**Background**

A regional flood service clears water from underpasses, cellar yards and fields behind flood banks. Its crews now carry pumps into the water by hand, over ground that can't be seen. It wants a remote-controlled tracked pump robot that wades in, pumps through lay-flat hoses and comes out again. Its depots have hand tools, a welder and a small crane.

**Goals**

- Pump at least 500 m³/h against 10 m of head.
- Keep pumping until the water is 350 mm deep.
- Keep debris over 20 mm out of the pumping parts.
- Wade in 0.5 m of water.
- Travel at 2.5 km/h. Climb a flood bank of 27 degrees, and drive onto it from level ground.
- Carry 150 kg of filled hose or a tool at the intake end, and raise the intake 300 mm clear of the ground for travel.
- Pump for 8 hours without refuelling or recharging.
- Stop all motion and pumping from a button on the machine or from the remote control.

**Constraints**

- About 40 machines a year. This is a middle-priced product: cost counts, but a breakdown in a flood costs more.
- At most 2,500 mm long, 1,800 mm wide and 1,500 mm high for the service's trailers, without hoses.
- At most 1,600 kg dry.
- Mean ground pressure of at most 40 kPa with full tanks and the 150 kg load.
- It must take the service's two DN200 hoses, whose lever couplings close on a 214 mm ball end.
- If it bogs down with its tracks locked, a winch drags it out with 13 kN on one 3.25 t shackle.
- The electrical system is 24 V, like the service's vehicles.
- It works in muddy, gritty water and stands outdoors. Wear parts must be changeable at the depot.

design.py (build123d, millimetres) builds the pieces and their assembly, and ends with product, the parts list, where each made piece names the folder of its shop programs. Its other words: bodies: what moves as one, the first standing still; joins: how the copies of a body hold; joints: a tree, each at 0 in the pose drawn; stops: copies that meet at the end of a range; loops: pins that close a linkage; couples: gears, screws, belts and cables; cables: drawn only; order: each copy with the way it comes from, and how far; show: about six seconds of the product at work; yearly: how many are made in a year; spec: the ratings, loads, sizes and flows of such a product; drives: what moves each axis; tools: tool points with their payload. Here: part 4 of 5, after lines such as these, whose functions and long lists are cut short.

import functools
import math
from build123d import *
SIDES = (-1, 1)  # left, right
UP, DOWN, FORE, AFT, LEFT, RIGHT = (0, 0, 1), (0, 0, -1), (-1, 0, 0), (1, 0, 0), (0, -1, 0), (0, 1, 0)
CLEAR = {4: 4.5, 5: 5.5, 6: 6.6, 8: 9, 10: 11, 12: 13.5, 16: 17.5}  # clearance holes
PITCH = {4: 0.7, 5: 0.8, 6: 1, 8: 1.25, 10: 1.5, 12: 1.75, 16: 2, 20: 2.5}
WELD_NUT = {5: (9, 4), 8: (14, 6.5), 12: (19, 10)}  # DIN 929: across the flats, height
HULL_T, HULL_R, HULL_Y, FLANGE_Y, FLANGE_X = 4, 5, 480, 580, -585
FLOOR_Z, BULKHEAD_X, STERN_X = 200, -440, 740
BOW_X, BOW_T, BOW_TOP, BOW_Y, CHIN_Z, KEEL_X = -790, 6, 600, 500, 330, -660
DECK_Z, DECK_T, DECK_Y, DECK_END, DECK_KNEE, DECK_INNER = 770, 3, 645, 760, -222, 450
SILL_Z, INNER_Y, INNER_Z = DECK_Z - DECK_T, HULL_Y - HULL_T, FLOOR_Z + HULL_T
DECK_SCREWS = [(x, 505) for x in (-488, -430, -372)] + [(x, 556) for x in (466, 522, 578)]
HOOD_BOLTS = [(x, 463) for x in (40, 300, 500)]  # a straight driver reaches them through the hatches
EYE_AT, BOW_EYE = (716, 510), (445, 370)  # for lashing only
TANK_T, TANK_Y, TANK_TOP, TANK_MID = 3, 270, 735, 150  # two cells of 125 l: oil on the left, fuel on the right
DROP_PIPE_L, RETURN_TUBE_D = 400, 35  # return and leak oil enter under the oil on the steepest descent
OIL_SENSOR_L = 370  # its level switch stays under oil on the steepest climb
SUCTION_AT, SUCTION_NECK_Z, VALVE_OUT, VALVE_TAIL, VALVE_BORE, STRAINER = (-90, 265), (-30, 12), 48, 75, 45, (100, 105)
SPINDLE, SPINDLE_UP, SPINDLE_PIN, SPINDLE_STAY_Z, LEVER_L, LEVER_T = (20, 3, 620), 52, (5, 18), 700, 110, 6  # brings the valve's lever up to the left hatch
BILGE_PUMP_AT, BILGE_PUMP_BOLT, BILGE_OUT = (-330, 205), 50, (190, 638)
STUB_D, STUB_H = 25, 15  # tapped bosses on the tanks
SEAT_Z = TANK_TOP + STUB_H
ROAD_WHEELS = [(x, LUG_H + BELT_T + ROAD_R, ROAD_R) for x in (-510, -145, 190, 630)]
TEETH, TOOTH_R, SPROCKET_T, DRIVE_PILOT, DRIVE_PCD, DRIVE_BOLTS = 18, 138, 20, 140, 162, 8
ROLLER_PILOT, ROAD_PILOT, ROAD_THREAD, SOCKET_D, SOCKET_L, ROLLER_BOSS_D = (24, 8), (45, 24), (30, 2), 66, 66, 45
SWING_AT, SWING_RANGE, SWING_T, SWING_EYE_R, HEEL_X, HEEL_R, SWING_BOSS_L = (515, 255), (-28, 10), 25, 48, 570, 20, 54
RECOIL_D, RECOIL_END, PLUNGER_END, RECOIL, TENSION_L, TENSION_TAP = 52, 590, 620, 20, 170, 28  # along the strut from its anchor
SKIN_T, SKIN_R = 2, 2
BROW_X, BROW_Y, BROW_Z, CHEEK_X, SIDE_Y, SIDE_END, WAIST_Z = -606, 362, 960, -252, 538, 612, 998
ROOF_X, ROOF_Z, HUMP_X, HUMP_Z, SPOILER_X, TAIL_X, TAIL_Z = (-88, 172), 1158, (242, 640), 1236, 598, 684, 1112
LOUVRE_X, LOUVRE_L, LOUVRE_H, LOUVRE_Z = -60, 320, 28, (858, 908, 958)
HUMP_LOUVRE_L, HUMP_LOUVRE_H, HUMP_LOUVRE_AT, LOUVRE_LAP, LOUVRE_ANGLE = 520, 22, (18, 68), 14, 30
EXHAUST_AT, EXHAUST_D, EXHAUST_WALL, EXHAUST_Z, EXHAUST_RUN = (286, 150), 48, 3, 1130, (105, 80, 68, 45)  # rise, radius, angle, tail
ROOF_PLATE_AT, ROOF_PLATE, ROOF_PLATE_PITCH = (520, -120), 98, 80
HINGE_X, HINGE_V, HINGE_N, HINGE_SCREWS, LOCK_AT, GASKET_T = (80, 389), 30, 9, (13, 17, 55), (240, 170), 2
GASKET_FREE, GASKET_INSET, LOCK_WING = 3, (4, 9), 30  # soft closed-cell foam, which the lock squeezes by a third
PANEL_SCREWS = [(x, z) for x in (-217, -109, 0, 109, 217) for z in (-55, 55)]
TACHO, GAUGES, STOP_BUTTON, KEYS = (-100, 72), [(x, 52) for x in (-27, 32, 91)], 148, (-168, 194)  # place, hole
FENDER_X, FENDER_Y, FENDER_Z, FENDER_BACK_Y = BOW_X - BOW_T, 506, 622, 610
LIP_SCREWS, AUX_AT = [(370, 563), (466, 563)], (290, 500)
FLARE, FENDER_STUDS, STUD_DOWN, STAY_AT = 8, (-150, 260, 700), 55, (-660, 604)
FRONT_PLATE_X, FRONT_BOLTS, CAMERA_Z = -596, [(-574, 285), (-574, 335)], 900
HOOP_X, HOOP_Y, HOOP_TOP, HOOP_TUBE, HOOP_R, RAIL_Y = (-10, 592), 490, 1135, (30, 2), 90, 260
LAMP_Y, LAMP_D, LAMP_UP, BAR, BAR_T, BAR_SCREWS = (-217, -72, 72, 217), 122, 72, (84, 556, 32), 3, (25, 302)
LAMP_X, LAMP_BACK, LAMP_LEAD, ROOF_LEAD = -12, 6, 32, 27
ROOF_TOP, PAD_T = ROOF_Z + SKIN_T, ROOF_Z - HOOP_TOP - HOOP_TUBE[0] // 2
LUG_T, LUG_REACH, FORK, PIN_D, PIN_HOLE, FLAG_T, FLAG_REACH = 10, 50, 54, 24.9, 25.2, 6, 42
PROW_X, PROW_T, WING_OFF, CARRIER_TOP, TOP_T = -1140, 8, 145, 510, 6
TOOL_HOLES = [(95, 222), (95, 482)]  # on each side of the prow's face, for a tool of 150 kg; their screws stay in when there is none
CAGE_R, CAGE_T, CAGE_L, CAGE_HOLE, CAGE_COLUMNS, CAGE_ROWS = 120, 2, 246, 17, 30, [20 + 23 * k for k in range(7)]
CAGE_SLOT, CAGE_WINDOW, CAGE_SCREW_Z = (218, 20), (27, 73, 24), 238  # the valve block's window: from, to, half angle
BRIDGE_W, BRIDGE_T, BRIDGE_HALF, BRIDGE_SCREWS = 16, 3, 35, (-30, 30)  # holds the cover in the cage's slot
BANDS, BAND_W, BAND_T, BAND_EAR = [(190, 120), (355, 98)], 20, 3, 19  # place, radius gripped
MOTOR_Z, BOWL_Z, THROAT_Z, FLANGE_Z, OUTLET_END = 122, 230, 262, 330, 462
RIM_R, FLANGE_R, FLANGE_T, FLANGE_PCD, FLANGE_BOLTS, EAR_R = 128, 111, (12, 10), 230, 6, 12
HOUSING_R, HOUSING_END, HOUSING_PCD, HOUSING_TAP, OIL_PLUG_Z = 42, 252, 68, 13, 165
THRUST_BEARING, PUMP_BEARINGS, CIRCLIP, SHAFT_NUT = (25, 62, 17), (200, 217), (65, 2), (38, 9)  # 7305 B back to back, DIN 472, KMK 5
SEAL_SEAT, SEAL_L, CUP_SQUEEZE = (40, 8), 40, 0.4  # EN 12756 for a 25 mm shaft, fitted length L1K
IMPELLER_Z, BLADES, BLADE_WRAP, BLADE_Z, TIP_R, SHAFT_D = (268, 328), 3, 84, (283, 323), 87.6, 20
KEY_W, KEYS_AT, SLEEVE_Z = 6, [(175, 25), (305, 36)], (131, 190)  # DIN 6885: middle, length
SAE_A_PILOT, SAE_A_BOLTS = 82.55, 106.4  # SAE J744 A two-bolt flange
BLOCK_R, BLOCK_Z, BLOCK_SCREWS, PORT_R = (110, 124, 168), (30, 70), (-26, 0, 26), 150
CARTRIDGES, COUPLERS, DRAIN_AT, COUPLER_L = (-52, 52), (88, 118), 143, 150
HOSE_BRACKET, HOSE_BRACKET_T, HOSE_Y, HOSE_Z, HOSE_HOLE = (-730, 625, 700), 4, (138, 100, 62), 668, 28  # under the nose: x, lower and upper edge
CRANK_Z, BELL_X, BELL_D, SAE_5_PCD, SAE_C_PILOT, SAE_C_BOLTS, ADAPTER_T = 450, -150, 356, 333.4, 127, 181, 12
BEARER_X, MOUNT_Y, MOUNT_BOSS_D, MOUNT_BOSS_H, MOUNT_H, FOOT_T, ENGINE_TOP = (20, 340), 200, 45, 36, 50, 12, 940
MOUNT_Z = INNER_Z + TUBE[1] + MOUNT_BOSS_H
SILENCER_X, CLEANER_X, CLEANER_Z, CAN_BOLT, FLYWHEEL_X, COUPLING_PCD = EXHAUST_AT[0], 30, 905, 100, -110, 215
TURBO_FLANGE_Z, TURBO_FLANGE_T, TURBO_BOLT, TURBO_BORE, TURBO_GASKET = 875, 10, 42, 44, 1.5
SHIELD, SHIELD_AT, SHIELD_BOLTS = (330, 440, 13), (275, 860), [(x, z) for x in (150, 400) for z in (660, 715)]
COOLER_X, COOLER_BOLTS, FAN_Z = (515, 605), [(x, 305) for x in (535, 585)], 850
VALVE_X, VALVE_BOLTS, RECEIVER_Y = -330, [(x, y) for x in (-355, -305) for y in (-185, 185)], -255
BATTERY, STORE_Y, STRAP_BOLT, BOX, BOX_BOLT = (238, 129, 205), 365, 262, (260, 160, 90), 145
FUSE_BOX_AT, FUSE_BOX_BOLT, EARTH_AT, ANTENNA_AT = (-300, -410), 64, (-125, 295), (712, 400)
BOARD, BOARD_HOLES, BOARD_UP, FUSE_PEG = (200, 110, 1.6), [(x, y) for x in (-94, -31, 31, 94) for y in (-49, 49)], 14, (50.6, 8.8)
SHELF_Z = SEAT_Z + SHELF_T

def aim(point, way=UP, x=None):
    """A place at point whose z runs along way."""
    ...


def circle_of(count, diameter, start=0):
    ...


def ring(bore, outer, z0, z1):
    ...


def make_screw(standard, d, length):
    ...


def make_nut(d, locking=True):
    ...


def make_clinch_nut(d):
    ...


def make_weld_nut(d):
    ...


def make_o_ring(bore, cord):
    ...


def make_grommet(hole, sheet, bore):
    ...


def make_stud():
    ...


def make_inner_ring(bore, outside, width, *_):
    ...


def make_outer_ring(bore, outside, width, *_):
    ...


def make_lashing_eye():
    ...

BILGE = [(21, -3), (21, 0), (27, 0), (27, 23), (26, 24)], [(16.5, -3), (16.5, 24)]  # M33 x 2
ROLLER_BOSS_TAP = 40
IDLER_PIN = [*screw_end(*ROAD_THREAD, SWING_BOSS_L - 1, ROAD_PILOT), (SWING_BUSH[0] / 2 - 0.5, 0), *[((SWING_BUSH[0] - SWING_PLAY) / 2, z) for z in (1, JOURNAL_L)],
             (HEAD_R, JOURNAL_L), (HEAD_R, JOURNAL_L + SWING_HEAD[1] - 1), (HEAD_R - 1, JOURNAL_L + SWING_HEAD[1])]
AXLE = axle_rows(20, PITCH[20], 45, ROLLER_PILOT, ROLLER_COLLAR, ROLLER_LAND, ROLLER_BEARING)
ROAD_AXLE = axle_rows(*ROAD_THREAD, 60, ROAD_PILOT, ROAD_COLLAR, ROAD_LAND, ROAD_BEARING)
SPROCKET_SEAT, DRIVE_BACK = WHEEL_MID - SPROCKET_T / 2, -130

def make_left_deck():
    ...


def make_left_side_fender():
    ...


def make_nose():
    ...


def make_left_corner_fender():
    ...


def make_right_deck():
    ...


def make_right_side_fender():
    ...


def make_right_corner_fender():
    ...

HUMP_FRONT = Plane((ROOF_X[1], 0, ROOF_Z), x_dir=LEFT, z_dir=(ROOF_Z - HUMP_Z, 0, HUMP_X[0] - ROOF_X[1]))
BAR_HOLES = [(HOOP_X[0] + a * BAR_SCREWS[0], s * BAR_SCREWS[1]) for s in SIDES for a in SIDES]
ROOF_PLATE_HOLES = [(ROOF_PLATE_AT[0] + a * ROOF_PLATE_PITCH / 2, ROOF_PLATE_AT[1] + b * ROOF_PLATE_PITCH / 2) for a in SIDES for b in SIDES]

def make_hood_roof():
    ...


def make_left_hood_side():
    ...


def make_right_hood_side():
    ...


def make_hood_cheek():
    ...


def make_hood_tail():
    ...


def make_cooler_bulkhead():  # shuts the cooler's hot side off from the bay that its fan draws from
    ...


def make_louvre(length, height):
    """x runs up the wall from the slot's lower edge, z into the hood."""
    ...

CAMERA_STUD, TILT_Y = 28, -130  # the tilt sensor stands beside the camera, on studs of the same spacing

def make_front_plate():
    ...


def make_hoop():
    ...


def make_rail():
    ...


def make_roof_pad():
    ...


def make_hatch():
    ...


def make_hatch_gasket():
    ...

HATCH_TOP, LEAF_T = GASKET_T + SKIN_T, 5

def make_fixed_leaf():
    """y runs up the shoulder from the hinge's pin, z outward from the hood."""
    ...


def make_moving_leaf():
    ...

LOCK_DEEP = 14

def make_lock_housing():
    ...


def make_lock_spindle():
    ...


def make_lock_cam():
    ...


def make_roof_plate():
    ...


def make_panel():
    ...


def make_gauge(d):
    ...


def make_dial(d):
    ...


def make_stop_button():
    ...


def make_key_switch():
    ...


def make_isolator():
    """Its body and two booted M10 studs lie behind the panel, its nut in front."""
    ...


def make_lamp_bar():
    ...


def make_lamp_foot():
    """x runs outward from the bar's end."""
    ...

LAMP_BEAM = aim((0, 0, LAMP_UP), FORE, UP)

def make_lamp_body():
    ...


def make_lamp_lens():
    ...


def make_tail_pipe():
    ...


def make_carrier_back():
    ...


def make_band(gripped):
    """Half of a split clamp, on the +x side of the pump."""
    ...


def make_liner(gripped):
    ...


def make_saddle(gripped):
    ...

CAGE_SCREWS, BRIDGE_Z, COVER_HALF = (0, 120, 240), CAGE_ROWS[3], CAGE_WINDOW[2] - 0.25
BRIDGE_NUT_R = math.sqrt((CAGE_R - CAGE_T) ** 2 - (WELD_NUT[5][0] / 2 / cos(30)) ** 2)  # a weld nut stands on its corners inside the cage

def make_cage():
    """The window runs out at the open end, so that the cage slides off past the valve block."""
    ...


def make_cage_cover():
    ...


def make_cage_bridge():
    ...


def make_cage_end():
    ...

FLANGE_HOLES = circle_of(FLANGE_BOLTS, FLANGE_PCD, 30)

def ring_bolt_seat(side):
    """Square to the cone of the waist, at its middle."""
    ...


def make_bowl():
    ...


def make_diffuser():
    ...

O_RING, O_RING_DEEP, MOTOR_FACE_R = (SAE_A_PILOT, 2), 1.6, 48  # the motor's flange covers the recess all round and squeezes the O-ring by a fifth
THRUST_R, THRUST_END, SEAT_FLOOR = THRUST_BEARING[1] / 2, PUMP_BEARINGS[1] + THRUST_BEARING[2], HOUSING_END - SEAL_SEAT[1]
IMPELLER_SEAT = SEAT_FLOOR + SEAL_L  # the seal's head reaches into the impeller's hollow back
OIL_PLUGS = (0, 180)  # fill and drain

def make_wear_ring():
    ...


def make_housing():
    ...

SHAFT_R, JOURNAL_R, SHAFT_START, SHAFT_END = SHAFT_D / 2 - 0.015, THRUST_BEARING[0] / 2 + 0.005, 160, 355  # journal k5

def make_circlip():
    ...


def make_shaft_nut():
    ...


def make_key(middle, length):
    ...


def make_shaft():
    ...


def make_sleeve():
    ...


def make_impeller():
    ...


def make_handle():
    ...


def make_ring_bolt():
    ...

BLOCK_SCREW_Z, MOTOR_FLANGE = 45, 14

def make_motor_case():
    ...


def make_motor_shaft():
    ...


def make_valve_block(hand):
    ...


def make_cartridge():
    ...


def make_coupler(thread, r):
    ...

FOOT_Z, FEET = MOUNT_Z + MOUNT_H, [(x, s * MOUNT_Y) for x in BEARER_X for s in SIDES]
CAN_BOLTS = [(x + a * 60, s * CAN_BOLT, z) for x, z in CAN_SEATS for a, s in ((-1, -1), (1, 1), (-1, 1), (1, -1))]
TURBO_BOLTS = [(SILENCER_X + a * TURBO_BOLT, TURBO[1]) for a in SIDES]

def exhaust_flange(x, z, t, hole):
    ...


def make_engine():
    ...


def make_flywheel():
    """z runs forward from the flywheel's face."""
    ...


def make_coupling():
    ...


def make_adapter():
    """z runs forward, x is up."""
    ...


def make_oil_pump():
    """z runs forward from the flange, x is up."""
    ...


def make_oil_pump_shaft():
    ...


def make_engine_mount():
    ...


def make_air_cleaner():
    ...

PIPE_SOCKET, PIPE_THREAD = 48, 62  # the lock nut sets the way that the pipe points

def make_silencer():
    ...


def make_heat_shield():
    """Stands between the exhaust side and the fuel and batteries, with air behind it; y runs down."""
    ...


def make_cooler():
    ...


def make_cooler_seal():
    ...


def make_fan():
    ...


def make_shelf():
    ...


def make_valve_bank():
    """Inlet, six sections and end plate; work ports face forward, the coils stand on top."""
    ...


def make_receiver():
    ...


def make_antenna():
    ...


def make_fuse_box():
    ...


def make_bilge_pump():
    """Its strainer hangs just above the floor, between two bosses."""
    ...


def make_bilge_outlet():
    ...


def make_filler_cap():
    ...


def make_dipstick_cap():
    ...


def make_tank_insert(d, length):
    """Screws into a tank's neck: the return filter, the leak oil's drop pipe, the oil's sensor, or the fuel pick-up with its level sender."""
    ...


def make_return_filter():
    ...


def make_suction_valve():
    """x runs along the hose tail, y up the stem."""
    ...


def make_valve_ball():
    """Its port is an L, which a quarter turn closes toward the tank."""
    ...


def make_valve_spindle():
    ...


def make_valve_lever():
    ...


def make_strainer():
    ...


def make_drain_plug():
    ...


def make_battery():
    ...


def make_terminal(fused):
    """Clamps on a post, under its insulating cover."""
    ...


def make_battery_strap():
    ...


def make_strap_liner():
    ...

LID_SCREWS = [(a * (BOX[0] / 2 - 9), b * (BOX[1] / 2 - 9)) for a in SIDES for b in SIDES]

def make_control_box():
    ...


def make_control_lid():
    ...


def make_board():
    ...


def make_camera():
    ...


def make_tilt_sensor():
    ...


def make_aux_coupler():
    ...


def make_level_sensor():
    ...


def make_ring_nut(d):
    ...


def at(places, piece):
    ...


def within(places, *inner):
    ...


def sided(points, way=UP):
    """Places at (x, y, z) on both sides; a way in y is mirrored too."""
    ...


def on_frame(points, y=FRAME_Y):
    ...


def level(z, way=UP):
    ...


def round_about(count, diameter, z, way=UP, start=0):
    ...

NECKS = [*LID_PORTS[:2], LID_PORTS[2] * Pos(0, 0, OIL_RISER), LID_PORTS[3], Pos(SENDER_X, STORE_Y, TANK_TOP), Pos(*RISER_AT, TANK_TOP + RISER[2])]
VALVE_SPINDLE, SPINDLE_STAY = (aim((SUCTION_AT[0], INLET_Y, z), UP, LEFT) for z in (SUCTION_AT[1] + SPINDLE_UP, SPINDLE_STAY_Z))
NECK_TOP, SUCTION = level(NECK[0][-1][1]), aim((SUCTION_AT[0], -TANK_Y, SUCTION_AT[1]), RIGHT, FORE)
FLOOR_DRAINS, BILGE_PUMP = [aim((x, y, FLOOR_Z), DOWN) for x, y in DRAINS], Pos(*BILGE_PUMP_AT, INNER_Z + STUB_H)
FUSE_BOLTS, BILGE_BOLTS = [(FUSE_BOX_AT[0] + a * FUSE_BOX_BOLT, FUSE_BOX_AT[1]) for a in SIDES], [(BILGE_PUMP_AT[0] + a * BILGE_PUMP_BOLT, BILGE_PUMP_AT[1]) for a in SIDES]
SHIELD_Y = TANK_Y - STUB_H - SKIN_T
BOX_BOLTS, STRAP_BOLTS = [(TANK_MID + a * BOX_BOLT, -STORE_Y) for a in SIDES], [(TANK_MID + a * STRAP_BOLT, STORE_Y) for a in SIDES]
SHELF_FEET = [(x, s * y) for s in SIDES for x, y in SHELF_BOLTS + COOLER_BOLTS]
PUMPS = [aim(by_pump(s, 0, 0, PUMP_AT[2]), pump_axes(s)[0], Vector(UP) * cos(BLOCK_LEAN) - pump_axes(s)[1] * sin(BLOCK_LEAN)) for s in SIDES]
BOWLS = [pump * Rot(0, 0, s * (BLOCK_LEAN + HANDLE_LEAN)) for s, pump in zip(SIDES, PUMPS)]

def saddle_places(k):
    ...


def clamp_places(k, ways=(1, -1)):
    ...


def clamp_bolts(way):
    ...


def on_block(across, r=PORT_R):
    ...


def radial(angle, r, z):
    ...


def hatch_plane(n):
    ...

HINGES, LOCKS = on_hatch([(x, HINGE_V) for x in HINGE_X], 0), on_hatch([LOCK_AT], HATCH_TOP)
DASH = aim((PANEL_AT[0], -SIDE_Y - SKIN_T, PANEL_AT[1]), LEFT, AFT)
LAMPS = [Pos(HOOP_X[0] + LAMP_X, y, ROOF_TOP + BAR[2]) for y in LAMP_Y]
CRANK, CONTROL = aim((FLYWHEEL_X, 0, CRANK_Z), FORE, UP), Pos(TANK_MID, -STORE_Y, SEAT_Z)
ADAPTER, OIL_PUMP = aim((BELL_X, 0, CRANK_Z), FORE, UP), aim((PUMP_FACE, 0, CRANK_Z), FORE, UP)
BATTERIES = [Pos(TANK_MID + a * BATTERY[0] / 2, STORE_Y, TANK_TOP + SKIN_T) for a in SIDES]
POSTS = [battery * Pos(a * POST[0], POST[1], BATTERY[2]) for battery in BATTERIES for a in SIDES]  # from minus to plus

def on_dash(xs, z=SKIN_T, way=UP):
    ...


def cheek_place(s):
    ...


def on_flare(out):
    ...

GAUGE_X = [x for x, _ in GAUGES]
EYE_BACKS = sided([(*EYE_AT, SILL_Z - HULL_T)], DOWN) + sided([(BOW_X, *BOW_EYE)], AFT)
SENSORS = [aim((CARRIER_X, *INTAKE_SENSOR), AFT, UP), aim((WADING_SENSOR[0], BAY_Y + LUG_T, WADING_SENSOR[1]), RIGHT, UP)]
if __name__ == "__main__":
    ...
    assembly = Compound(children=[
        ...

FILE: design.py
        make_carrier_back(),  # Carrier back-1
        *at(sided([(PROW_X + PROW_T, *p) for p in TOOL_HOLES], AFT), make_weld_nut(12)),  # Tool nut
        *at(sided([(PROW_X, *p) for p in TOOL_HOLES], FORE), make_screw("ISO4017", 12, 30)),  # Tool bolt
        *at(saddle_places(0), make_saddle(BANDS[0][1])),  # Cage saddle
        *at(saddle_places(1), make_saddle(BANDS[1][1])),  # Neck saddle
        *at(clamp_places(0), make_band(BANDS[0][1])),  # Cage band
        *at(clamp_places(1), make_band(BANDS[1][1])),  # Neck band
        *at(clamp_places(0), make_liner(BANDS[0][1])),  # Cage liner
        *at(clamp_places(1), make_liner(BANDS[1][1])),  # Neck liner
        *at(clamp_bolts(-1), make_screw("ISO4017", 8, 16)),  # Band bolt
        *at(clamp_bolts(1), make_weld_nut(8)),  # Band nut

        *at(BOWLS, make_bowl()),  # Pump bowl
        *at(BOWLS, make_handle()),  # Pump handle
        *at([bowl * ring_bolt_seat(s) for s, bowl in zip(SIDES, BOWLS)], make_ring_bolt()),  # Ring bolt
        *at(BOWLS, make_wear_ring()),  # Wear ring
        *at(BOWLS, make_diffuser()),  # Diffuser
        *at(within(BOWLS, *[Pos(x, y, FLANGE_Z + FLANGE_T[1]) for x, y in FLANGE_HOLES]), make_screw("ISO7380", 8, 20)),  # Flange screw
        *at(PUMPS, make_housing()),  # Bearing housing
        *at(within(PUMPS, *round_about(6, HOUSING_PCD, THROAT_Z)), make_screw("ISO10642", 6, 20)),  # Housing screw
        *at(PUMPS, make_shaft()),  # Pump shaft
        *at(within(PUMPS, *map(level, PUMP_BEARINGS)), make_inner_ring(*THRUST_BEARING)),  # Pump bearing inner
        *at(within(PUMPS, *map(level, PUMP_BEARINGS)), make_outer_ring(*THRUST_BEARING)),  # Pump bearing outer
        *at(within(PUMPS, level(PUMP_BEARINGS[0], DOWN)), make_shaft_nut()),  # Shaft nut
        *at(within(PUMPS, level(PUMP_BEARINGS[0])), make_circlip()),  # Circlip
        *at(within(PUMPS, *[radial(a, HOUSING_R - 1, OIL_PLUG_Z) for a in OIL_PLUGS]), make_screw("ISO4026", 10, 8)),  # Oil plug
        *at(within(PUMPS, level(SEAT_FLOOR)), ring(26, SEAL_SEAT[0] - 4, 0, SEAL_SEAT[1])),  # Face seal seat
        *at(within(PUMPS, level(SEAT_FLOOR)), ring(SEAL_SEAT[0] - 4, SEAL_SEAT[0] + 2 * CUP_SQUEEZE, 0, SEAL_SEAT[1] - 1.5)),  # Face seal cup
        *at(within(PUMPS, level(HOUSING_END)), ring(25, 39, 0, IMPELLER_SEAT - HOUSING_END)),  # Face seal head
        *at(PUMPS, make_key(*KEYS_AT[0])),  # Sleeve key
        *at(PUMPS, make_key(*KEYS_AT[1])),  # Impeller key
        *at(PUMPS, make_sleeve()),  # Coupling sleeve
        *at(within(PUMPS, aim((-SHAFT_R - 8, 0, KEYS_AT[0][0]), FORE)), make_screw("ISO4026", 6, 8)),  # Sleeve screw
        *at(PUMPS, make_impeller()),  # Impeller
        *at(within(PUMPS, level(IMPELLER_Z[1])), ring(17, 30, 0, 3)),  # Impeller washer
        *at(within(PUMPS, level(IMPELLER_Z[1] + 3)), make_nut(16)),  # Impeller nut
        *at(within(PUMPS, level(MOTOR_Z + O_RING_DEEP / 2)), make_o_ring(*O_RING)),  # Motor O-ring
        *at(PUMPS, make_motor_case()),  # Pump motor
        *at(PUMPS, make_motor_shaft()),  # Pump motor shaft
        *at(within(PUMPS, *round_about(2, SAE_A_BOLTS, MOTOR_Z - MOTOR_FLANGE, DOWN, 90)), make_screw("ISO4762", 10, 30)),  # Motor screw
        *at(PUMPS, make_cage()),  # Cage
        *at(PUMPS, make_cage_end()),  # Cage end
        *at(PUMPS, make_cage_cover()),  # Cage cover
        *at(PUMPS, make_cage_bridge()),  # Cage bridge
        *at(within(PUMPS, *[radial(a, CAGE_R + BRIDGE_T, BRIDGE_Z) for a in BRIDGE_SCREWS]), make_screw("ISO7380", 5, 10)),  # Bridge screw
        *at(within(within(PUMPS, *[radial(a, BRIDGE_NUT_R, BRIDGE_Z) for a in BRIDGE_SCREWS]), level(0, DOWN)), make_weld_nut(5)),  # Bridge nut
        *at(within(PUMPS, *[radial(a, CAGE_R, CAGE_SCREW_Z) for a in CAGE_SCREWS]), make_screw("ISO7380", 5, 10)),  # Cage screw
        PUMPS[0] * make_valve_block(-1),  # Left motor valve-1
        PUMPS[1] * make_valve_block(1),  # Right motor valve-1
        *at(within(PUMPS, *[aim((BLOCK_R[2], y, BLOCK_SCREW_Z), AFT) for y in BLOCK_SCREWS]), make_screw("ISO4762", 8, 70)),  # Motor valve screw
        *at(on_block(CARTRIDGES, PORT_R - 4), make_cartridge()),  # Cartridge valve
        *at(on_block(COUPLERS), make_coupler(22, 14)),  # Hose coupler
        *at(on_block([DRAIN_AT]), make_coupler(12, 9)),  # Drain coupler

        *at([Pos(x, y, MOUNT_Z) for x, y in FEET], make_engine_mount()),  # Engine mount
        make_engine(),  # Engine-1
        CRANK * make_flywheel(),  # Flywheel-1
        *at([Pos(x, y, FOOT_Z + FOOT_T) for x, y in FEET], make_screw("ISO4017", 12, 25)),  # Engine bolt
        CRANK * make_coupling(),  # Flywheel coupling-1
        *at(within([CRANK], *round_about(4, COUPLING_PCD, 8)), make_screw("ISO4762", 10, 25)),  # Coupling screw
        ADAPTER * make_adapter(),  # Pump adapter-1
        *at(within([ADAPTER], *round_about(8, SAE_5_PCD, ADAPTER_T, UP, 22.5)), make_screw("ISO4762", 10, 30)),  # Adapter screw
        OIL_PUMP * make_oil_pump(),  # Oil pump-1
        OIL_PUMP * make_oil_pump_shaft(),  # Oil pump shaft-1
        *at(within([OIL_PUMP], *round_about(2, SAE_C_BOLTS, 20, UP, 90)), make_screw("ISO4017", 16, 40)),  # Oil pump bolt
        Pos(CLEANER_X, 0, CLEANER_Z) * make_air_cleaner(),  # Air cleaner-1
        Pos(SILENCER_X, 0, ENGINE_TOP) * make_silencer(),  # Silencer-1
        *at([Pos(x, y, z + 6) for x, y, z in CAN_BOLTS], make_screw("ISO4017", 8, 16)),  # Bracket bolt
        exhaust_flange(SILENCER_X, TURBO_FLANGE_Z, TURBO_GASKET, CLEAR[8]),  # Exhaust gasket-1
        *at([Pos(x, y, TURBO_FLANGE_Z + TURBO_GASKET + TURBO_FLANGE_T) for x, y in TURBO_BOLTS], make_screw("ISO4017", 8, 20)),  # Exhaust bolt
        aim((SHIELD_AT[0], SHIELD_Y, SHIELD_AT[1]), RIGHT, AFT) * make_heat_shield(),  # Heat shield-1
        *at([aim((x, SHIELD_Y, z), LEFT) for x, z in SHIELD_BOLTS], make_screw("ISO4017", 8, 12)),  # Shield bolt
        Pos(*EXHAUST_AT, EXHAUST_Z) * make_tail_pipe(),  # Tail pipe-1
        Pos(*EXHAUST_AT, EXHAUST_Z - 3 + PIPE_SOCKET) * make_ring_nut(EXHAUST_D),  # Tail pipe nut-1
        make_cooler(),  # Cooler-1
        make_cooler_seal(),  # Cooler seal-1
        aim((COOLER_X[0] - 43, 0, FAN_Z), AFT) * make_fan(),  # Fan-1
        make_shelf(),  # Valve shelf-1
        *at([Pos(x, y, SHELF_Z) for x, y in SHELF_FEET], make_screw("ISO4017", 8, 20)),  # Seat bolt
        Pos(VALVE_X, 0, SHELF_Z) * make_valve_bank(),  # Valve bank-1
        *at([Pos(x, y, SHELF_Z + 12) for x, y in VALVE_BOLTS], make_screw("ISO4762", 8, 20)),  # Valve bank screw
        Pos(VALVE_X, RECEIVER_Y, SHELF_Z) * make_receiver(),  # Receiver-1
        *at([Pos(VALVE_X + s * 62, RECEIVER_Y, SHELF_Z + 4) for s in SIDES], make_screw("ISO4762", 8, 12)),  # Receiver screw
        Pos(*ANTENNA_AT, DECK_Z) * make_antenna(),  # Antenna-1
        aim((*ANTENNA_AT, SILL_Z), DOWN) * make_ring_nut(12),  # Antenna nut-1
        NECKS[0] * NECK_TOP * make_tank_insert(20, DROP_PIPE_L),  # Leak oil inlet-1
        NECKS[1] * NECK_TOP * make_tank_insert(24, OIL_SENSOR_L),  # Oil sensor-1
        NECKS[2] * NECK_TOP * make_dipstick_cap(),  # Dipstick cap-1
        NECKS[3] * NECK_TOP * make_return_filter(),  # Return filter-1
        NECKS[4] * NECK_TOP * make_tank_insert(24, 520),  # Fuel sender-1
        NECKS[5] * NECK_TOP * make_filler_cap(),  # Filler cap-1
        SUCTION * level(SUCTION_NECK_Z[0], DOWN) * make_strainer(),  # Suction strainer-1
        SUCTION * level(SUCTION_NECK_Z[1]) * make_suction_valve(),  # Suction valve-1
        SUCTION * level(SUCTION_NECK_Z[1]) * make_valve_ball(),  # Suction valve ball-1
        VALVE_SPINDLE * make_valve_spindle(),  # Valve spindle-1
        VALVE_SPINDLE * aim((-SPINDLE[0] / 2, 0, SPINDLE_PIN[1]), AFT) * ring(0, SPINDLE_PIN[0], 0, SPINDLE[0]),  # Spindle pin-1
        VALVE_SPINDLE * level(SPINDLE[2]) * make_valve_lever(),  # Valve lever-1
        SPINDLE_STAY * make_grommet(HOSE_HOLE, HOSE_BRACKET_T, SPINDLE[0]),  # Spindle grommet-1
        *at(within(FLOOR_DRAINS, level(BILGE[0][-1][1])), make_drain_plug()),  # Drain plug
        BILGE_PUMP * make_bilge_pump(),  # Bilge pump-1
        *at([Pos(x, y, INNER_Z + STUB_H + 4) for x, y in BILGE_BOLTS], make_screw("ISO4762", 8, 16)),  # Bilge pump screw
        aim((BULKHEAD_X, *BILGE_OUT), FORE) * make_bilge_outlet(),  # Bilge outlet-1
        aim((*FUSE_BOX_AT, SEAT_Z), UP, LEFT) * make_fuse_box(),  # Fuse box-1
        *at([Pos(x, y, SEAT_Z + 4) for x, y in FUSE_BOLTS], make_screw("ISO4762", 8, 16)),  # Fuse box screw
        Pos(*EARTH_AT, SEAT_Z) * ring(8.4, 22, 0, 4),  # Earth lug-1
        Pos(*EARTH_AT, SEAT_Z + 4) * make_screw("ISO4017", 8, 16),  # Earth bolt-1
        *at(BATTERIES, make_battery()),  # Battery
        *at(POSTS[:3], make_terminal(False)),  # Battery terminal
        POSTS[3] * make_terminal(True),  # Battery fuse-1
        Pos(TANK_MID, STORE_Y, SEAT_Z) * make_battery_strap(),  # Battery strap-1
        Pos(TANK_MID, STORE_Y, SEAT_Z) * make_strap_liner(),  # Strap liner-1
        *at([Pos(x, y, SEAT_Z + DECK_T) for x, y in STRAP_BOLTS], make_screw("ISO4017", 8, 16)),  # Strap bolt
        CONTROL * make_control_box(),  # Control box-1
        *at([Pos(x, y, SEAT_Z + 4) for x, y in BOX_BOLTS], make_screw("ISO4762", 8, 16)),  # Control box screw
        CONTROL * level(BOARD_UP) * make_board(),  # Driver board-1
        *at([CONTROL * Pos(x, y, BOARD_UP + BOARD[2]) for x, y in BOARD_HOLES], make_screw("ISO4762", 4, 8)),  # Board screw
        CONTROL * level(BOX[2]) * make_control_lid(),  # Control box lid-1
        *at([CONTROL * Pos(x, y, BOX[2] + 5) for x, y in LID_SCREWS], make_screw("ISO4762", 6, 16)),  # Lid screw
        *at(sided([(FENDER_X, *AUX_AT)], FORE), make_aux_coupler()),  # Auxiliary coupler
        *at(sided([(BOW_X, *AUX_AT)], AFT) + [aim((BULKHEAD_X + HULL_T, *BILGE_OUT), AFT)], make_ring_nut(22)),  # Bulkhead nut
        *at(SENSORS, make_level_sensor()),  # Water sensor
        *at([sensor * level(-t, DOWN) for sensor, t in zip(SENSORS, (PROW_T, LUG_T))], make_ring_nut(12)),  # Sensor nut

        make_left_deck(),  # Left deck-1
        make_right_deck(),  # Right deck-1
        *at([Pos(x, 0, 0) for x in HOOP_X], make_hoop()),  # Hoop
        *at([aim((sum(HOOP_X) / 2, s * RAIL_Y, HOOP_TOP), AFT, UP) for s in SIDES], make_rail()),  # Rail
        *at([Pos(HOOP_X[0], s * BAR_SCREWS[1], HOOP_TOP + HOOP_TUBE[0] / 2) for s in SIDES], make_roof_pad()),  # Roof pad
        *at(sided([(x, y, DECK_Z) for x, y in DECK_SCREWS]), make_screw("ISO7380", 8, 20)),  # Deck screw
        *at(sided([(x, y, SILL_Z - HULL_T) for x, y in DECK_SCREWS], DOWN), make_nut(8)),  # Deck nut
        *at([Pos(EYE_AT[0], s * EYE_AT[1], DECK_Z) for s in SIDES] + sided([(FENDER_X, *BOW_EYE)], FORE), make_lashing_eye()),  # Lashing eye
        *at(EYE_BACKS, ring(17, 30, 0, 3)),  # Eye washer
        *at(within(EYE_BACKS, level(3)), make_nut(16, False)),  # Eye nut
        make_front_plate(),  # Front plate-1
        *at(sided([(x, y, DECK_Z + DECK_T) for x, y in FRONT_BOLTS]), make_screw("ISO4017", 8, 20)),  # Front plate bolt
        *at(sided([(x, y, SILL_Z) for x, y in FRONT_BOLTS], DOWN), make_nut(8)),  # Front plate nut
        aim((FRONT_PLATE_X + DECK_T, 0, CAMERA_Z), AFT, RIGHT) * make_camera(),  # Camera-1
        *at(sided([(FRONT_PLATE_X, CAMERA_STUD, CAMERA_Z)], AFT), make_stud()),  # Camera stud
        *at(sided([(FRONT_PLATE_X + DECK_T + 4, CAMERA_STUD, CAMERA_Z)], AFT), make_nut(6)),  # Camera nut
        aim((FRONT_PLATE_X + DECK_T, TILT_Y, CAMERA_Z), AFT, RIGHT) * make_tilt_sensor(),  # Tilt sensor-1
        *at([aim((FRONT_PLATE_X, TILT_Y + s * CAMERA_STUD, CAMERA_Z), AFT) for s in SIDES], make_stud()),  # Tilt stud
        *at([aim((FRONT_PLATE_X + DECK_T + 4, TILT_Y + s * CAMERA_STUD, CAMERA_Z), AFT) for s in SIDES], make_nut(6)),  # Tilt nut
        make_nose(),  # Nose-1
        make_left_corner_fender(),  # Left corner fender-1
        make_right_corner_fender(),  # Right corner fender-1
        *at(sided([(FENDER_X - SKIN_T, y, z) for y, z in LIP_SCREWS], FORE), make_screw("ISO7380", 6, 8)),  # Lip screw
        make_left_side_fender(),  # Left side fender-1
        make_right_side_fender(),  # Right side fender-1
        *at(on_flare(SKIN_T), make_stud()),  # Fender stud
        *at(on_flare(-DECK_T), make_nut(6)),  # Fender nut
        *at(on_frame([STAY_AT], HULL_Y + SKIN_T), make_screw("ISO4017", 6, 12)),  # Stay bolt
        *at(within(on_frame([STAY_AT], INNER_Y), level(0, DOWN)), make_clinch_nut(6)),  # Stay nut
        make_hood_roof(),  # Hood roof-1
        make_left_hood_side(),  # Left hood side-1
        make_right_hood_side(),  # Right hood side-1
        *at(map(cheek_place, SIDES), make_hood_cheek()),  # Hood cheek
        make_hood_tail(),  # Hood tail-1
        make_cooler_bulkhead(),  # Cooler bulkhead-1
        *at([aim((LOUVRE_X, s * SIDE_Y, z), (0, -s, 0), UP) for s in SIDES for z in LOUVRE_Z], make_louvre(LOUVRE_L, LOUVRE_H)),  # Side louvre
        *at([aim(HUMP_FRONT.from_local_coords((0, v)), -HUMP_FRONT.z_dir, HUMP_FRONT.y_dir) for v in HUMP_LOUVRE_AT], make_louvre(HUMP_LOUVRE_L, HUMP_LOUVRE_H)),  # Roof louvre
        *at(sided([(x, y, SILL_Z) for x, y in HOOD_BOLTS], DOWN), make_clinch_nut(6)),  # Hood nut
        *at(sided([(x, y, DECK_Z + SKIN_T) for x, y in HOOD_BOLTS]), make_screw("ISO4017", 6, 12)),  # Hood bolt
        Pos(*ROOF_PLATE_AT, HUMP_Z + SKIN_T) * make_roof_plate(),  # Roof plate-1
        *at([aim((x, y, HUMP_Z), DOWN) for x, y in ROOF_PLATE_HOLES], make_clinch_nut(4)),  # Roof plate nut
        *at([Pos(x, y, HUMP_Z + 2 * SKIN_T) for x, y in ROOF_PLATE_HOLES], make_screw("ISO7380", 4, 8)),  # Roof plate screw
        *at(hatch_plane(GASKET_T + SKIN_T / 2), make_hatch()),  # Hatch
        *at(hatch_plane(GASKET_T - GASKET_FREE / 2), make_hatch_gasket()),  # Hatch gasket
        *at(HINGES, make_fixed_leaf()),  # Hinge fixed leaf
        *at(HINGES, make_moving_leaf()),  # Hinge moving leaf
        *at(within(HINGES, *[aim((a * HINGE_SCREWS[0], HINGE_SCREWS[1] - HINGE_V, -SKIN_T), DOWN) for a in SIDES]), make_clinch_nut(5)),  # Hood hinge nut
        *at(within(HINGES, *[Pos(a * HINGE_SCREWS[0], HINGE_SCREWS[1] - HINGE_V, LEAF_T) for a in SIDES]), make_screw("ISO10642", 5, 12)),  # Hood hinge screw

        *at(within(HINGES, *[aim((a * HINGE_SCREWS[0], HINGE_SCREWS[2] - HINGE_V, GASKET_T), DOWN) for a in SIDES]), make_screw("ISO7380", 5, 8)),  # Hatch hinge screw
        *at(LOCKS, make_lock_housing()),  # Lock housing
        *at(LOCKS, make_lock_spindle()),  # Lock spindle
        *at(within(LOCKS, level(-SKIN_T, DOWN)), make_ring_nut(22)),  # Lock nut
        *at(LOCKS, make_lock_cam()),  # Lock cam
        *at(within(LOCKS, level(-LOCK_DEEP - 3.1, DOWN)), make_screw("ISO7380", 5, 8)),  # Cam screw
        DASH * make_panel(),  # Instrument panel-1
        *at([DASH * aim((x, y, -SKIN_T), DOWN) for x, y in PANEL_SCREWS], make_clinch_nut(4)),  # Panel nut
        *at([DASH * Pos(x, y, SKIN_T) for x, y in PANEL_SCREWS], make_screw("ISO7380", 4, 8)),  # Panel screw
        *at(on_dash(TACHO[:1]), make_gauge(TACHO[1])),  # Tachometer
        *at(on_dash(TACHO[:1]), make_dial(TACHO[1])),  # Tachometer dial
        *at(on_dash(TACHO[:1], 0, DOWN), make_ring_nut(TACHO[1])),  # Tachometer ring
        *at(on_dash(GAUGE_X), make_gauge(GAUGES[0][1])),  # Gauge
        *at(on_dash(GAUGE_X), make_dial(GAUGES[0][1])),  # Gauge dial
        *at(on_dash(GAUGE_X, 0, DOWN), make_ring_nut(GAUGES[0][1])),  # Gauge ring
        *at(on_dash([STOP_BUTTON]), make_stop_button()),  # Stop button
        *at(on_dash(KEYS[:1], 0), make_isolator()),  # Isolator
        *at(on_dash(KEYS[1:]), make_key_switch()),  # Start switch
        *at(on_dash([STOP_BUTTON, KEYS[1]], 0, DOWN) + on_dash(KEYS[:1]), make_ring_nut(22)),  # Switch nut
        Pos(HOOP_X[0], 0, ROOF_TOP) * make_lamp_bar(),  # Lamp bar-1
        *at([aim((HOOP_X[0], s * BAR[1] / 2, ROOF_TOP), UP, (0, s, 0)) for s in SIDES], make_lamp_foot()),  # Lamp bar foot
        *at([Pos(x, y, ROOF_TOP + BAR_T) for x, y in BAR_HOLES], make_screw("ISO7380", 8, 16)),  # Lamp bar screw
        Pos(HOOP_X[0] + ROOF_LEAD, 0, ROOF_Z) * make_grommet(16, SKIN_T, 8),  # Roof grommet-1
        *at(within(LAMPS, Pos(LAMP_LEAD, 0, -BAR_T)), make_grommet(8, BAR_T, 4)),  # Lamp grommet
        *at(LAMPS, make_lamp_body()),  # Lamp
        *at(within(LAMPS, LAMP_BEAM), make_lamp_lens()),  # Lamp lens
        *at(within(LAMPS, level(-BAR_T, DOWN)), make_screw("ISO4017", 10, 20)),  # Lamp bolt
    ])


# ---------------------------------------------------------------- product

ORANGE, BLACK, SLATE, ZINC, STAINLESS, ALUMINIUM = "#f08a1e paint", "black paint", "#2e343c paint", "zinc steel", "stainless steel", "aluminium"
S235, S355, DC01, SS304, SS316 = "mild steel S235", "structural steel S355", "steel DC01", "stainless steel 304", "stainless steel 316"
MADE = [
    (SS304, BLACK, ["Hull floor", "Left hull side", "Right hull side", "Left bow plate", "Right bow plate", "Gusset"]),
    (SS304, STAINLESS, ["Oil tank wall", "Fuel tank wall", "Baffle", "Tank neck", "Bilge boss", "Air floor", "Weld boss", "Battery tray", "Filler pipe", "Oil filler pipe", "Heat shield",
                        "Tank lid", "Tank lid ring", "Suction neck", "Valve spindle", "Valve lever", "Spindle stay", "Cooler sill",
                        "Cage", "Cage end", "Cage cover", "Cage bridge", "Tail pipe"]),
    (S355, BLACK, ["Bay cheek", "Hose bracket", "Bearer", "Bulkhead bearer", "Mount boss", "Cross member", "Track beam", "Drive shroud", "Track frame", "Axle socket", "Roller boss",
                   "Tow lug", "Idler arm", "Idler boss", "Pivot tube", "Pivot gusset", "Tension lug", "Tension block", "Yoke", "Stand-off", "Wheel hub", "Road hub",
                   "Road wheel rim", "Road wheel web", "Front roller rim", "Front roller web", "Top roller rim", "Top roller web", "Idler rim", "Idler web",
                   "Pivot lug", "Ram lug", "Lift arm", "Arm tie", "Arm boss",
                   "Carrier top", "Carrier back", "Cage saddle", "Neck saddle", "Pump adapter"]),
    (S355, ZINC, ["Pivot pin", "Pin flag"]),
    (S235, BLACK, ["Carrier prow", "Cage band", "Neck band", "Valve shelf", "Battery strap", "Left deck", "Right deck", "Hoop", "Rail", "Roof pad",
                   "Front plate", "Lamp bar", "Lamp bar foot"]),
    (S235, ORANGE, ["Skirt"]),
    (DC01, ORANGE, ["Nose", "Left corner fender", "Right corner fender", "Left side fender", "Right side fender", "Hood roof", "Left hood side",
                    "Right hood side", "Hood cheek", "Hood tail", "Cooler bulkhead", "Side louvre", "Roof louvre"]),
    (DC01, BLACK, ["Roof plate", "Instrument panel"]),
    (DC01, SLATE, ["Hatch"]),
    ("alloy steel 42CrMo4", ZINC, ["Stub axle", "Road axle"]),  # from quenched and tempered bar
    ("alloy steel 42CrMo4", "chrome", ["Idler pin"]),
    ("alloy steel 42CrMo4", "blackened steel", ["Coupling sleeve"]),
    ("steel C45", BLACK, ["Sprocket"]),
    ("foam", "black rubber", ["Hatch gasket"]),
    ("rubber NBR", "black rubber", ["Tank lid gasket"]),
    ("aluminium A356", ALUMINIUM, ["Pump bowl", "Diffuser"]),
    ("aluminium 6061-T6", ALUMINIUM, ["Bearing housing"]),
    ("aluminium 6061-T4", ALUMINIUM, ["Pump handle"]),
    (SS316, STAINLESS, ["Wear ring", "Pump shaft", "Impeller"]),
    ("FR4", "green plastic", ["Driver board"]),
]
# Screws in tapped holes, and the eyes' nuts, are set with threadlocker; stainless is welded to carbon steel with 309L
STANDARD = {
    "ISO4762 M10x25": ["Coupling screw"], "ISO4762 M10x30": ["Drive screw", "Motor screw", "Adapter screw"],
    "ISO4762 M10x35": ["Sprocket screw"], "ISO4762 M8x70": ["Motor valve screw"], "ISO4762 M8x20": ["Valve bank screw"],
    "ISO4762 M8x16": ["Control box screw", "Fuse box screw", "Bilge pump screw"], "ISO4762 M8x12": ["Receiver screw"], "ISO4762 M6x16": ["Lid screw"],
    "ISO4762 M6x12": ["Tank lid screw"], "ISO4762 M4x8": ["Board screw"],
    "ISO4017 M16x40": ["Oil pump bolt"], "ISO4017 M16x30": ["Road end bolt"], "ISO4017 M12x30": ["Tool bolt"], "ISO4017 M12x25": ["Engine bolt"], "ISO4017 M10x20": ["End bolt", "Lamp bolt"],
    "ISO4017 M8x20": ["Seat bolt", "Front plate bolt", "Exhaust bolt"], "ISO4017 M8x16": ["Band bolt", "Flag screw", "Bracket bolt", "Strap bolt", "Earth bolt"],
    "ISO4017 M8x12": ["Shield bolt"], "ISO4017 M8x10": ["Frame screw"], "ISO4017 M6x12": ["Stay bolt", "Hood bolt"], "ISO4017 M6x8": ["Hub plug"], "ISO2338 5x20": ["Spindle pin"],
    "ISO7380 M8x20": ["Deck screw", "Flange screw"], "ISO7380 M8x16": ["Skirt screw", "Lamp bar screw"],
    "ISO7380 M6x8": ["Lip screw"], "ISO7380 M5x10": ["Cage screw", "Bridge screw"], "ISO7380 M5x8": ["Hatch hinge screw", "Cam screw"],
    "ISO7380 M4x8": ["Roof plate screw", "Panel screw"], "ISO10642 M6x20": ["Housing screw"], "ISO10642 M5x12": ["Hood hinge screw"], "ISO4026 M6x8": ["Sleeve screw"],
    f"ROD M20x{TENSION_L}": ["Tension screw"], "ISO2338 20x55": ["Yoke pin"], "ISO4032 M20": ["Tension nut", "Tension lock nut"], "ISO4032 M16": ["Eye nut"], "ISO4035 M12": ["Antenna nut"],
    "ISO7040 M8": ["Deck nut", "Front plate nut"], "ISO7040 M6": ["Camera nut", "Tilt nut", "Fender nut"], "ISO7040 M16": ["Impeller nut"],
    "ISO7089 M16": ["Impeller washer", "Eye washer"], "CLINCH M6": ["Hood nut", "Stay nut"], "CLINCH M5": ["Hood hinge nut"], "CLINCH M4": ["Roof plate nut", "Panel nut"],
    "STUD M6x16": ["Camera stud", "Tilt stud", "Fender stud"], "BEARING 6205": ["Wheel bearing inner", "Wheel bearing outer"],
}
WETTED = ("Flange screw", "Housing screw", "Cage screw", "Bridge screw", "Motor screw", "Motor valve screw", "Impeller nut", "Impeller washer", "Band bolt", "Skirt screw", "Deck screw", "Panel screw",
          "Roof plate screw", "Lamp bar screw", "Exhaust bolt", "Shield bolt", "Bilge pump screw", "Tank lid screw", "Spindle pin", "Tool bolt")


def thread(male, d, start, way, length, pitch=None):
    return {"male": male, "d": d, "pitch": pitch or PITCH[d], "from": list(start), "to": list(Vector(start) + Vector(way) * length)}


def tapped(d, starts, way, length, pitch=None):
    return [thread(False, d, p, way, length, pitch) for p in starts]


def stem(d, length, pitch=None):
    return [thread(True, d, (0, 0, 0), DOWN, length, pitch)]


def unit(name, finish, grams, threads=(), material="steel"):
    return {"bought": name, "finish": finish, "grams": grams, "material": material, **({"threads": list(threads)} if threads else {})}


def valve_block(hand):
    return unit(f"flange-on motor valve block 250 bar, {'left' if hand < 0 else 'right'} hand", "black paint", 1300,
                tapped(22, [(PORT_R, y * hand, BLOCK_Z[1]) for y in COUPLERS], DOWN, 16, 1.5) + tapped(12, [(PORT_R, DRAIN_AT * hand, BLOCK_Z[1])], DOWN, 16, 1.5)
                + tapped(20, [(PORT_R - 4, y, BLOCK_Z[1]) for y in CARTRIDGES], DOWN, 16, 1.5), "aluminium")


TRAVEL = "hydraulic travel drive: 12 cc piston motor, 37:1 planetary gearbox, spring-applied brake, 220 bar"
MOTOR, CYLINDER = "submersible hydraulic piston motor 16 cc, 3600 rpm, SAE A, 250 bar", "hydraulic cylinder 50/28 x 140 with load-holding valve, 200 bar"
DIESEL, PISTON_PUMP = "diesel engine 60 kW, SAE 5, with 24 V starter and alternator, lagged turbocharger and sump pump", "load-sensing piston pump 71 cc, SAE C"
COOLER, FACE_SEAL = "radiator and oil cooler pack 50 kW, with brushless fan motor 24 V 600 W and finger guard", "mechanical seal EN 12756 25 mm, silicon carbide"
HINGE, LOCK, LAMP = "die-cast hinge 44 x 50", "quarter-turn lock M22", "LED work lamp 24 V 27 W IP67"
TACHOMETER, GAUGE = "tachometer 72 mm 24 V", "panel gauge 52 mm 24 V"
RECOIL_PACK = "disc spring pack 52 mm with eye, sealed, 180 discs DIN 2093 A45, 13 kN preload, 20 mm stroke"
BALL_VALVE = "angle ball valve DN50 with quarter-turn stops, hose tail and swivel union M60 x 2, stainless"
BALL_6208, BALL_7305 = "deep groove ball bearing 6208-2RS, 40 x 80 x 18", "angular contact ball bearing 7305 B for paired mounting, 25 x 62 x 17"
ORIGIN = [(0, 0, 0)]
BOUGHT = {
    "Track": unit("rubber track 230 x 45 x 82 with steel cords and inserts", "black rubber", 46000, material="rubber NR"),
    "Travel motor": unit(TRAVEL, BLACK, 14000, tapped(10, [(x, y, 0) for x, y in circle_of(DRIVE_BOLTS, DRIVE_PCD)], UP, 20)),
    "Travel hub": unit(TRAVEL, BLACK, 11000, tapped(10, [(x, y, SPROCKET_SEAT) for x, y in circle_of(DRIVE_BOLTS, DRIVE_PCD)], DOWN, 18)),
    "Wheel seal": unit("cassette mud seal with its own running sleeve, 32 x 52 x 9 NBR", "black rubber", 45, material="rubber NBR"),
    "Road seal": unit("cassette mud seal with its own running sleeve, 50 x 80 x 12 NBR", "black rubber", 130, material="rubber NBR"),
    "Road bearing inner": unit(BALL_6208, "steel", 130), "Road bearing outer": unit(BALL_6208, "steel", 240),
    "Recoil case": unit(RECOIL_PACK, BLACK, 8500), "Recoil plunger": unit(RECOIL_PACK, BLACK, 500, tapped(20, [(0, 0, PLUNGER_END)], DOWN, TENSION_TAP + 4)),
    "End washer": unit("washer ISO 7093 M10", ZINC, 12), "Road end washer": unit("washer ISO 7093 M16", ZINC, 41),
    **{name: unit("ribbed clamp liner 20 x 4 EPDM, self-adhesive", "black rubber", grams, material="rubber EPDM") for name, grams in (("Cage liner", 22), ("Neck liner", 22), ("Strap liner", 42))},
    "Band nut": unit("weld nut DIN 929 M8", BLACK, 6, tapped(8, ORIGIN, UP, WELD_NUT[8][1])),
    "Tool nut": unit("weld nut DIN 929 M12", BLACK, 16, tapped(12, ORIGIN, UP, WELD_NUT[12][1])),
    "Bridge nut": unit("weld nut DIN 929 M5, stainless A2", STAINLESS, 2, tapped(5, ORIGIN, UP, WELD_NUT[5][1]), "stainless steel"),
    "Motor O-ring": unit("O-ring 82 x 2 NBR", "black rubber", 1, material="rubber NBR"),
    "Roof grommet": unit("grommet 16 x 8 EPDM", "black rubber", 1, material="rubber EPDM"), "Lamp grommet": unit("grommet 8 x 4 EPDM", "black rubber", 0.4, material="rubber EPDM"),
    "Hose grommet": unit("split grommet 28 x 20 EPDM", "black rubber", 4, material="rubber EPDM"),
    "Spindle grommet": unit("grommet 28 x 20 NBR", "black rubber", 4, material="rubber NBR"), "Sill grommet": unit("grommet 16 x 9 EPDM", "black rubber", 1, material="rubber EPDM"),
    "Cooler seal": unit("closed-cell EPDM sponge strip 20 x 10, self-adhesive", "black rubber", 65, material="foam"),
    "Dust ring": unit("flat sealing ring 68 x 78 x 3 NBR", "black rubber", 4, material="rubber NBR"),
    "Grease nipple": unit("grease nipple DIN 71412 A M6", ZINC, 3, stem(6, 5.5)),
    "Tail pipe nut": unit("thin nut M48 x 1.5, stainless", STAINLESS, 50, tapped(EXHAUST_D, ORIGIN, UP, 8, 1.5), "stainless steel"),
    "Sensor nut": unit("thin nut M12, polyamide", "black plastic", 1, tapped(12, ORIGIN, UP, 6), "PA6"),
    "Battery terminal": unit("battery post clamp with insulating cover", "black plastic", 80, material="brass"),
    "Battery fuse": unit("battery post clamp with 450 A fuse and insulating cover", "red plastic", 160, material="brass"),
    "Hub cap": unit("rubber-cased hub cap 52 mm NBR", "black rubber", 45, material="rubber NBR"),
    "Road cap": unit("rubber-cased hub cap 80 mm NBR", "black rubber", 95, material="rubber NBR"),
    "Idler bush": unit("flanged bronze bush ISO 4379 60 x 65 x 40 with grease grooves", "bronze", 185, material="bronze"),
    "Bush": unit("self-lubricating bronze bush ISO 4379 25 x 30 x 50", "bronze", 95, material="bronze"),
    "Cylinder barrel": unit(CYLINDER, BLACK, 4200), "Cylinder rod": unit(CYLINDER, "chrome", 2300),
    "Ring bolt": unit("ring bolt M8, stainless", STAINLESS, 30, stem(8, 12), "stainless steel"),
    "Pump bearing inner": unit(BALL_7305, "steel", 80), "Pump bearing outer": unit(BALL_7305, "steel", 150),
    "Shaft nut": unit("bearing lock nut KMK 5 with locking insert, M25 x 1.5", "steel", 30, tapped(25, ORIGIN, UP, SHAFT_NUT[1], 1.5)),
    "Circlip": unit("circlip DIN 472 62 x 2", "blackened steel", 11, material="spring steel") | {"flexible": True},
    "Oil plug": unit("taper screw plug DIN 906 M10 x 1, stainless", STAINLESS, 4, stem(10, 8, 1), "stainless steel"),
    "Face seal cup": unit(FACE_SEAL, "black rubber", 3, material="rubber NBR"),
    "Face seal seat": unit(FACE_SEAL, "dark grey plastic", 25, material="ceramic"), "Face seal head": unit(FACE_SEAL, STAINLESS, 45, material="stainless steel"),
    "Sleeve key": unit("key DIN 6885 A 6 x 6 x 25", STAINLESS, 7), "Impeller key": unit("key DIN 6885 A 6 x 6 x 36, stainless", STAINLESS, 10, material="stainless steel"),
    "Pump motor": unit(MOTOR, BLACK, 5200, tapped(8, [(BLOCK_R[0], y, BLOCK_SCREW_Z) for y in BLOCK_SCREWS], FORE, 18)),
    "Pump motor shaft": unit(MOTOR, STAINLESS, 360, material="stainless steel"),
    "Left motor valve": valve_block(-1), "Right motor valve": valve_block(1),
    "Cartridge valve": unit("relief and anti-cavitation cartridge M20 x 1.5", "chrome", 210, stem(20, 14, 1.5)),
    "Hose coupler": unit("quick coupler with crimped hose tail, M22 x 1.5", "chrome", 380, stem(22, 14, 1.5)),
    "Drain coupler": unit("quick coupler with crimped hose tail, M12 x 1.5", "chrome", 140, stem(12, 14, 1.5)),
    "Engine mount": unit("rubber engine mount 75 x 50 M12", "black rubber", 450, stem(12, 25) + tapped(12, [(0, 0, MOUNT_H)], DOWN, 16), "rubber NR"),
    "Engine": unit(DIESEL, "dark grey paint", 238000, tapped(8, CAN_BOLTS, DOWN, 14) + tapped(8, [(x, y, TURBO_FLANGE_Z) for x, y in TURBO_BOLTS], DOWN, TURBO_FLANGE_T)
                   + tapped(10, [(BELL_X, y, CRANK_Z + z) for y, z in circle_of(8, SAE_5_PCD, 22.5)], AFT, 24), "cast iron"),
    "Flywheel": unit(DIESEL, "steel", 22000, tapped(10, [(x, y, 0) for x, y in circle_of(4, COUPLING_PCD)], DOWN, 22)),
    "Flywheel coupling": unit("flywheel coupling 450 N m, bore 32", "black plastic", 3000),
    "Oil pump": unit(PISTON_PUMP, "#28407a paint", 33000, material="cast iron"), "Oil pump shaft": unit(PISTON_PUMP, "steel", 2000),
    "Air cleaner": unit("air cleaner 160 mm with foot", "black plastic", 2800, material="PP"),
    "Silencer": unit("lagged exhaust silencer 160 x 420 with foot and inlet flange", STAINLESS, 8000, tapped(EXHAUST_D, [(0, EXHAUST_AT[1], EXHAUST_Z - ENGINE_TOP - 3)], UP, PIPE_SOCKET, 1.5)),
    "Exhaust gasket": unit("two-bolt exhaust gasket 44 x 1.5, stainless clad", STAINLESS, 20, material="stainless steel"),
    "Cooler": unit(COOLER, ALUMINIUM, 35000, material="aluminium"), "Fan": unit(COOLER, "black plastic", 900, material="PA6"),
    "Valve bank": unit("six-section proportional valve bank with relief valve, coils 24 V 20 W", "#28407a paint", 29000, material="cast iron"),
    "Receiver": unit("radio control receiver 24 V 3 W IP67 with CAN and stop contact", "yellow plastic", 450, material="PA6"),
    "Antenna": unit("whip antenna IP67 with two leads, for control and video, M12", "black plastic", 120, stem(12, 12), "PA6"),
    "Leak oil inlet": unit("tank connector with two ports and drop pipe, M60 x 2", ALUMINIUM, 600, stem(60, 16, 2), "aluminium"),
    "Bilge pump": unit("automatic bilge pump 24 V 50 W IP68, 45 l/min, with level switch and alarm lead", "white plastic", 600, material="PP"),
    "Bilge outlet": unit("skin fitting 19 mm with non-return valve, M22 x 1.5", "black plastic", 30, stem(22, 14, 1.5), "PA6"),
    "Fuse box": unit("sealed power box 24 V: 30 A and 40 A fuses, 70 A relay", "black plastic", 300, material="PA6"),
    "Earth lug": unit("cable lug 50 mm2 M8 for two leads, tinned", "tin", 12, material="copper"),
    "Return filter": unit("in-tank return filter 150 l/min with outlet tube, M60 x 2", ALUMINIUM, 1450, stem(60, 16, 2), "aluminium"),
    "Fuel sender": unit("fuel pick-up with level sender 24 V, M60 x 2", ALUMINIUM, 700, stem(60, 16, 2), "aluminium"),
    "Filler cap": unit("filler cap with breather, M60 x 2", "black plastic", 120, stem(60, 16, 2), "PA6"),
    "Dipstick cap": unit("filler cap with 10 micron breather and dipstick, M60 x 2", "black plastic", 170, stem(60, 16, 2), "PA6"),
    "Oil sensor": unit("oil level switch with temperature sensor NTC 10k, IP67, M60 x 2", ALUMINIUM, 550, stem(60, 16, 2), "aluminium"),
    "Suction strainer": unit("suction strainer 125 micron with bypass, 130 l/min, M60 x 2", STAINLESS, 600, stem(60, 16, 2), "stainless steel"),
    "Suction valve": unit(BALL_VALVE, STAINLESS, 1700, stem(60, 20, 2), "stainless steel"), "Suction valve ball": unit(BALL_VALVE, STAINLESS, 500, material="stainless steel"),
    "Drain plug": unit("screw plug M33 x 2 with O-ring, stainless", STAINLESS, 190, stem(33, 16, 2), "stainless steel"),
    "Battery": unit("sealed lead battery 12 V 45 Ah, JIS B24 with standard posts", "black plastic", 12500, material="PP"),
    "Control box": unit("die-cast enclosure 260 x 160 x 90 IP67 with seven glands", "grey paint", 1600,
                        tapped(6, [(x, y, BOX[2]) for x, y in LID_SCREWS], DOWN, 16) + tapped(4, [(x, y, BOARD_UP) for x, y in BOARD_HOLES], DOWN, 9), "aluminium"),
    "Control box lid": unit("enclosure lid 260 x 160 with gasket", "grey paint", 550, material="aluminium"),
    "Auxiliary coupler": unit("flat-face bulkhead coupler ISO 16028, 40 l/min", "chrome", 300, stem(22, 30, 1.5)),
    "Water sensor": unit("water level switch 24 V IP68, M12", "black plastic", 60, stem(12, 18), "PP"),
    "Lashing eye": unit("eye bolt DIN 580 M16", BLACK, 280, stem(16, 27)),
    "Tilt sensor": unit("two-axis tilt sensor 24 V 0.5 W IP67 with CAN, for upright mounting", ALUMINIUM, 110, material="aluminium"),
    "Camera": unit("video camera 24 V 2 W IP67 with transmitter", "black plastic", 150, material="aluminium"),
    "Hinge fixed leaf": unit(HINGE, BLACK, 32, material="zinc"),
    "Hinge moving leaf": unit(HINGE, SLATE, 55, tapped(5, [(s * HINGE_SCREWS[0], HINGE_SCREWS[2] - HINGE_V, HATCH_TOP) for s in SIDES], UP, 7), "zinc"),
    "Lock housing": unit(LOCK, "chrome", 45, stem(22, LOCK_DEEP, 1.5), "zinc"),
    "Lock spindle": unit(LOCK, "chrome", 25, tapped(5, [(0, 0, -LOCK_DEEP - 3)], UP, 10), "zinc"),
    "Lock cam": unit("cranked cam for a quarter-turn lock", ZINC, 18),
    "Tachometer": unit(TACHOMETER, "chrome", 200, stem(72, 30, 1.5), "PC"), "Tachometer dial": unit(TACHOMETER, "black plastic", 20, material="PC"),
    "Gauge": unit(GAUGE, "chrome", 110, stem(52, 30, 1.5), "PC"), "Gauge dial": unit(GAUGE, "black plastic", 10, material="PC"),
    "Tachometer ring": unit("ring nut M72 x 1.5", "black plastic", 10, tapped(72, ORIGIN, UP, 10, 1.5), "PA6"),
    "Gauge ring": unit("ring nut M52 x 1.5", "black plastic", 7, tapped(52, ORIGIN, UP, 10, 1.5), "PA6"),
    "Stop button": unit("emergency stop button 22 mm, 24 V 10 A, normally closed", "red plastic", 70, stem(22, 14, 1.5), "PA6"),
    "Isolator": unit("key battery isolator 24 V 250 A (1000 A for 10 s), two M10 studs, neck M22 x 1.5", "chrome", 330, [thread(True, 22, (0, 0, 0), UP, 11, 1.5)], "zinc"),
    "Start switch": unit("key switch 22 mm, off, run and start, 24 V 10 A", "chrome", 110, stem(22, 14, 1.5), "zinc"),
    "Lamp": unit(LAMP, BLACK, 620, tapped(10, ORIGIN, UP, 20), "aluminium"), "Lamp lens": unit(LAMP, "#e8c8b0 plastic", 60, material="PC"),
    **{name: unit("thin nut M22 x 1.5", ZINC, 12, tapped(22, ORIGIN, UP, 5, 1.5)) for name in ("Bulkhead nut", "Lock nut", "Switch nut")},
}
PIECES = {name: {"folder": name.lower().replace(" ", "_").replace("-", "_"), "material": material, "finish": finish} for material, finish, names in MADE for name in names}
PIECES |= {name: {"bought": size, "finish": "blackened steel" if name in ("Lip screw", "Hood hinge screw") else STAINLESS if name in WETTED else ZINC}
           for size, names in STANDARD.items() for name in names} | BOUGHT
for name, length in (("Axle socket", SOCKET_L), ("Idler boss", SWING_BOSS_L)):
    PIECES[name]["threads"] = tapped(ROAD_THREAD[0], [(0, 0, -length)], UP, length - ROAD_PILOT[1] - 2, ROAD_THREAD[1])
for name, rows in (("Road axle", ROAD_AXLE), ("Idler pin", IDLER_PIN)):
    PIECES[name]["threads"] = [thread(True, ROAD_THREAD[0], (0, 0, rows[0][1]), UP, rows[2][1] - rows[0][1], ROAD_THREAD[1])]
PIECES["Stay nut"] |= {"finish": STAINLESS, "material": "hardened stainless steel A286"}  # the grade for stainless sheet
PIECES["Roller boss"]["threads"] = tapped(20, ORIGIN, UP, ROLLER_BOSS_TAP)
PIECES["Tension block"]["threads"] = tapped(20, ORIGIN, UP, TENSION_TAP)
PIECES["Stub axle"]["threads"] = [thread(True, 20, (0, 0, AXLE[0][1]), UP, AXLE[2][1] - AXLE[0][1])]
PIECES["Tail pipe"]["threads"] = [thread(True, EXHAUST_D, (0, 0, 0), UP, PIPE_THREAD, 1.5)]


def n(name, *numbers):
    return [f"{name}-{k}" for k in numbers]


def each(name, count, batch=0):
    """The copies of one batch: of one side, one wheel or one pump."""
    return n(name, *range(batch * count + 1, (batch + 1) * count + 1))


def one(name, k=0):
    return f"{name}-{k + 1}"


def join(kind, first, others):
    return [[first, other, kind] for other in others]


def put(names, way=None, travel=300, **more):
    names = [names] if isinstance(names, str) else names
    return {"put": names, **({"from": [round(v, 6) for v in Vector(way).normalized()], "travel": travel} if way is not None else {}), **more}


def moves(*steps):
    return [[round(v, 3) for v in step] for step in steps]


def group(name, steps, way=None, travel=300, **more):
    return [{"group": name, "steps": steps}, put("@" + name, way, travel, **more)]


def way_of(place, local=UP):
    return Plane(place).from_local_coords(local) - place.position


def hinge(name, on, moves, point, axis, **more):
    return {"name": name, "type": "hinge", "on": on, "moves": moves, "at": list(point), "axis": list(axis), **more}


HAND = ("left", "right")
WHEEL_NAMES = [f"road wheel {k + 1}" for k in range(len(ROAD_WHEELS))] + ["idler", "front roller", "top roller"]
ROAD_SET = ("Road hub", "Road bearing", "Road seal", "Road end washer", "Road end bolt", "Road cap")
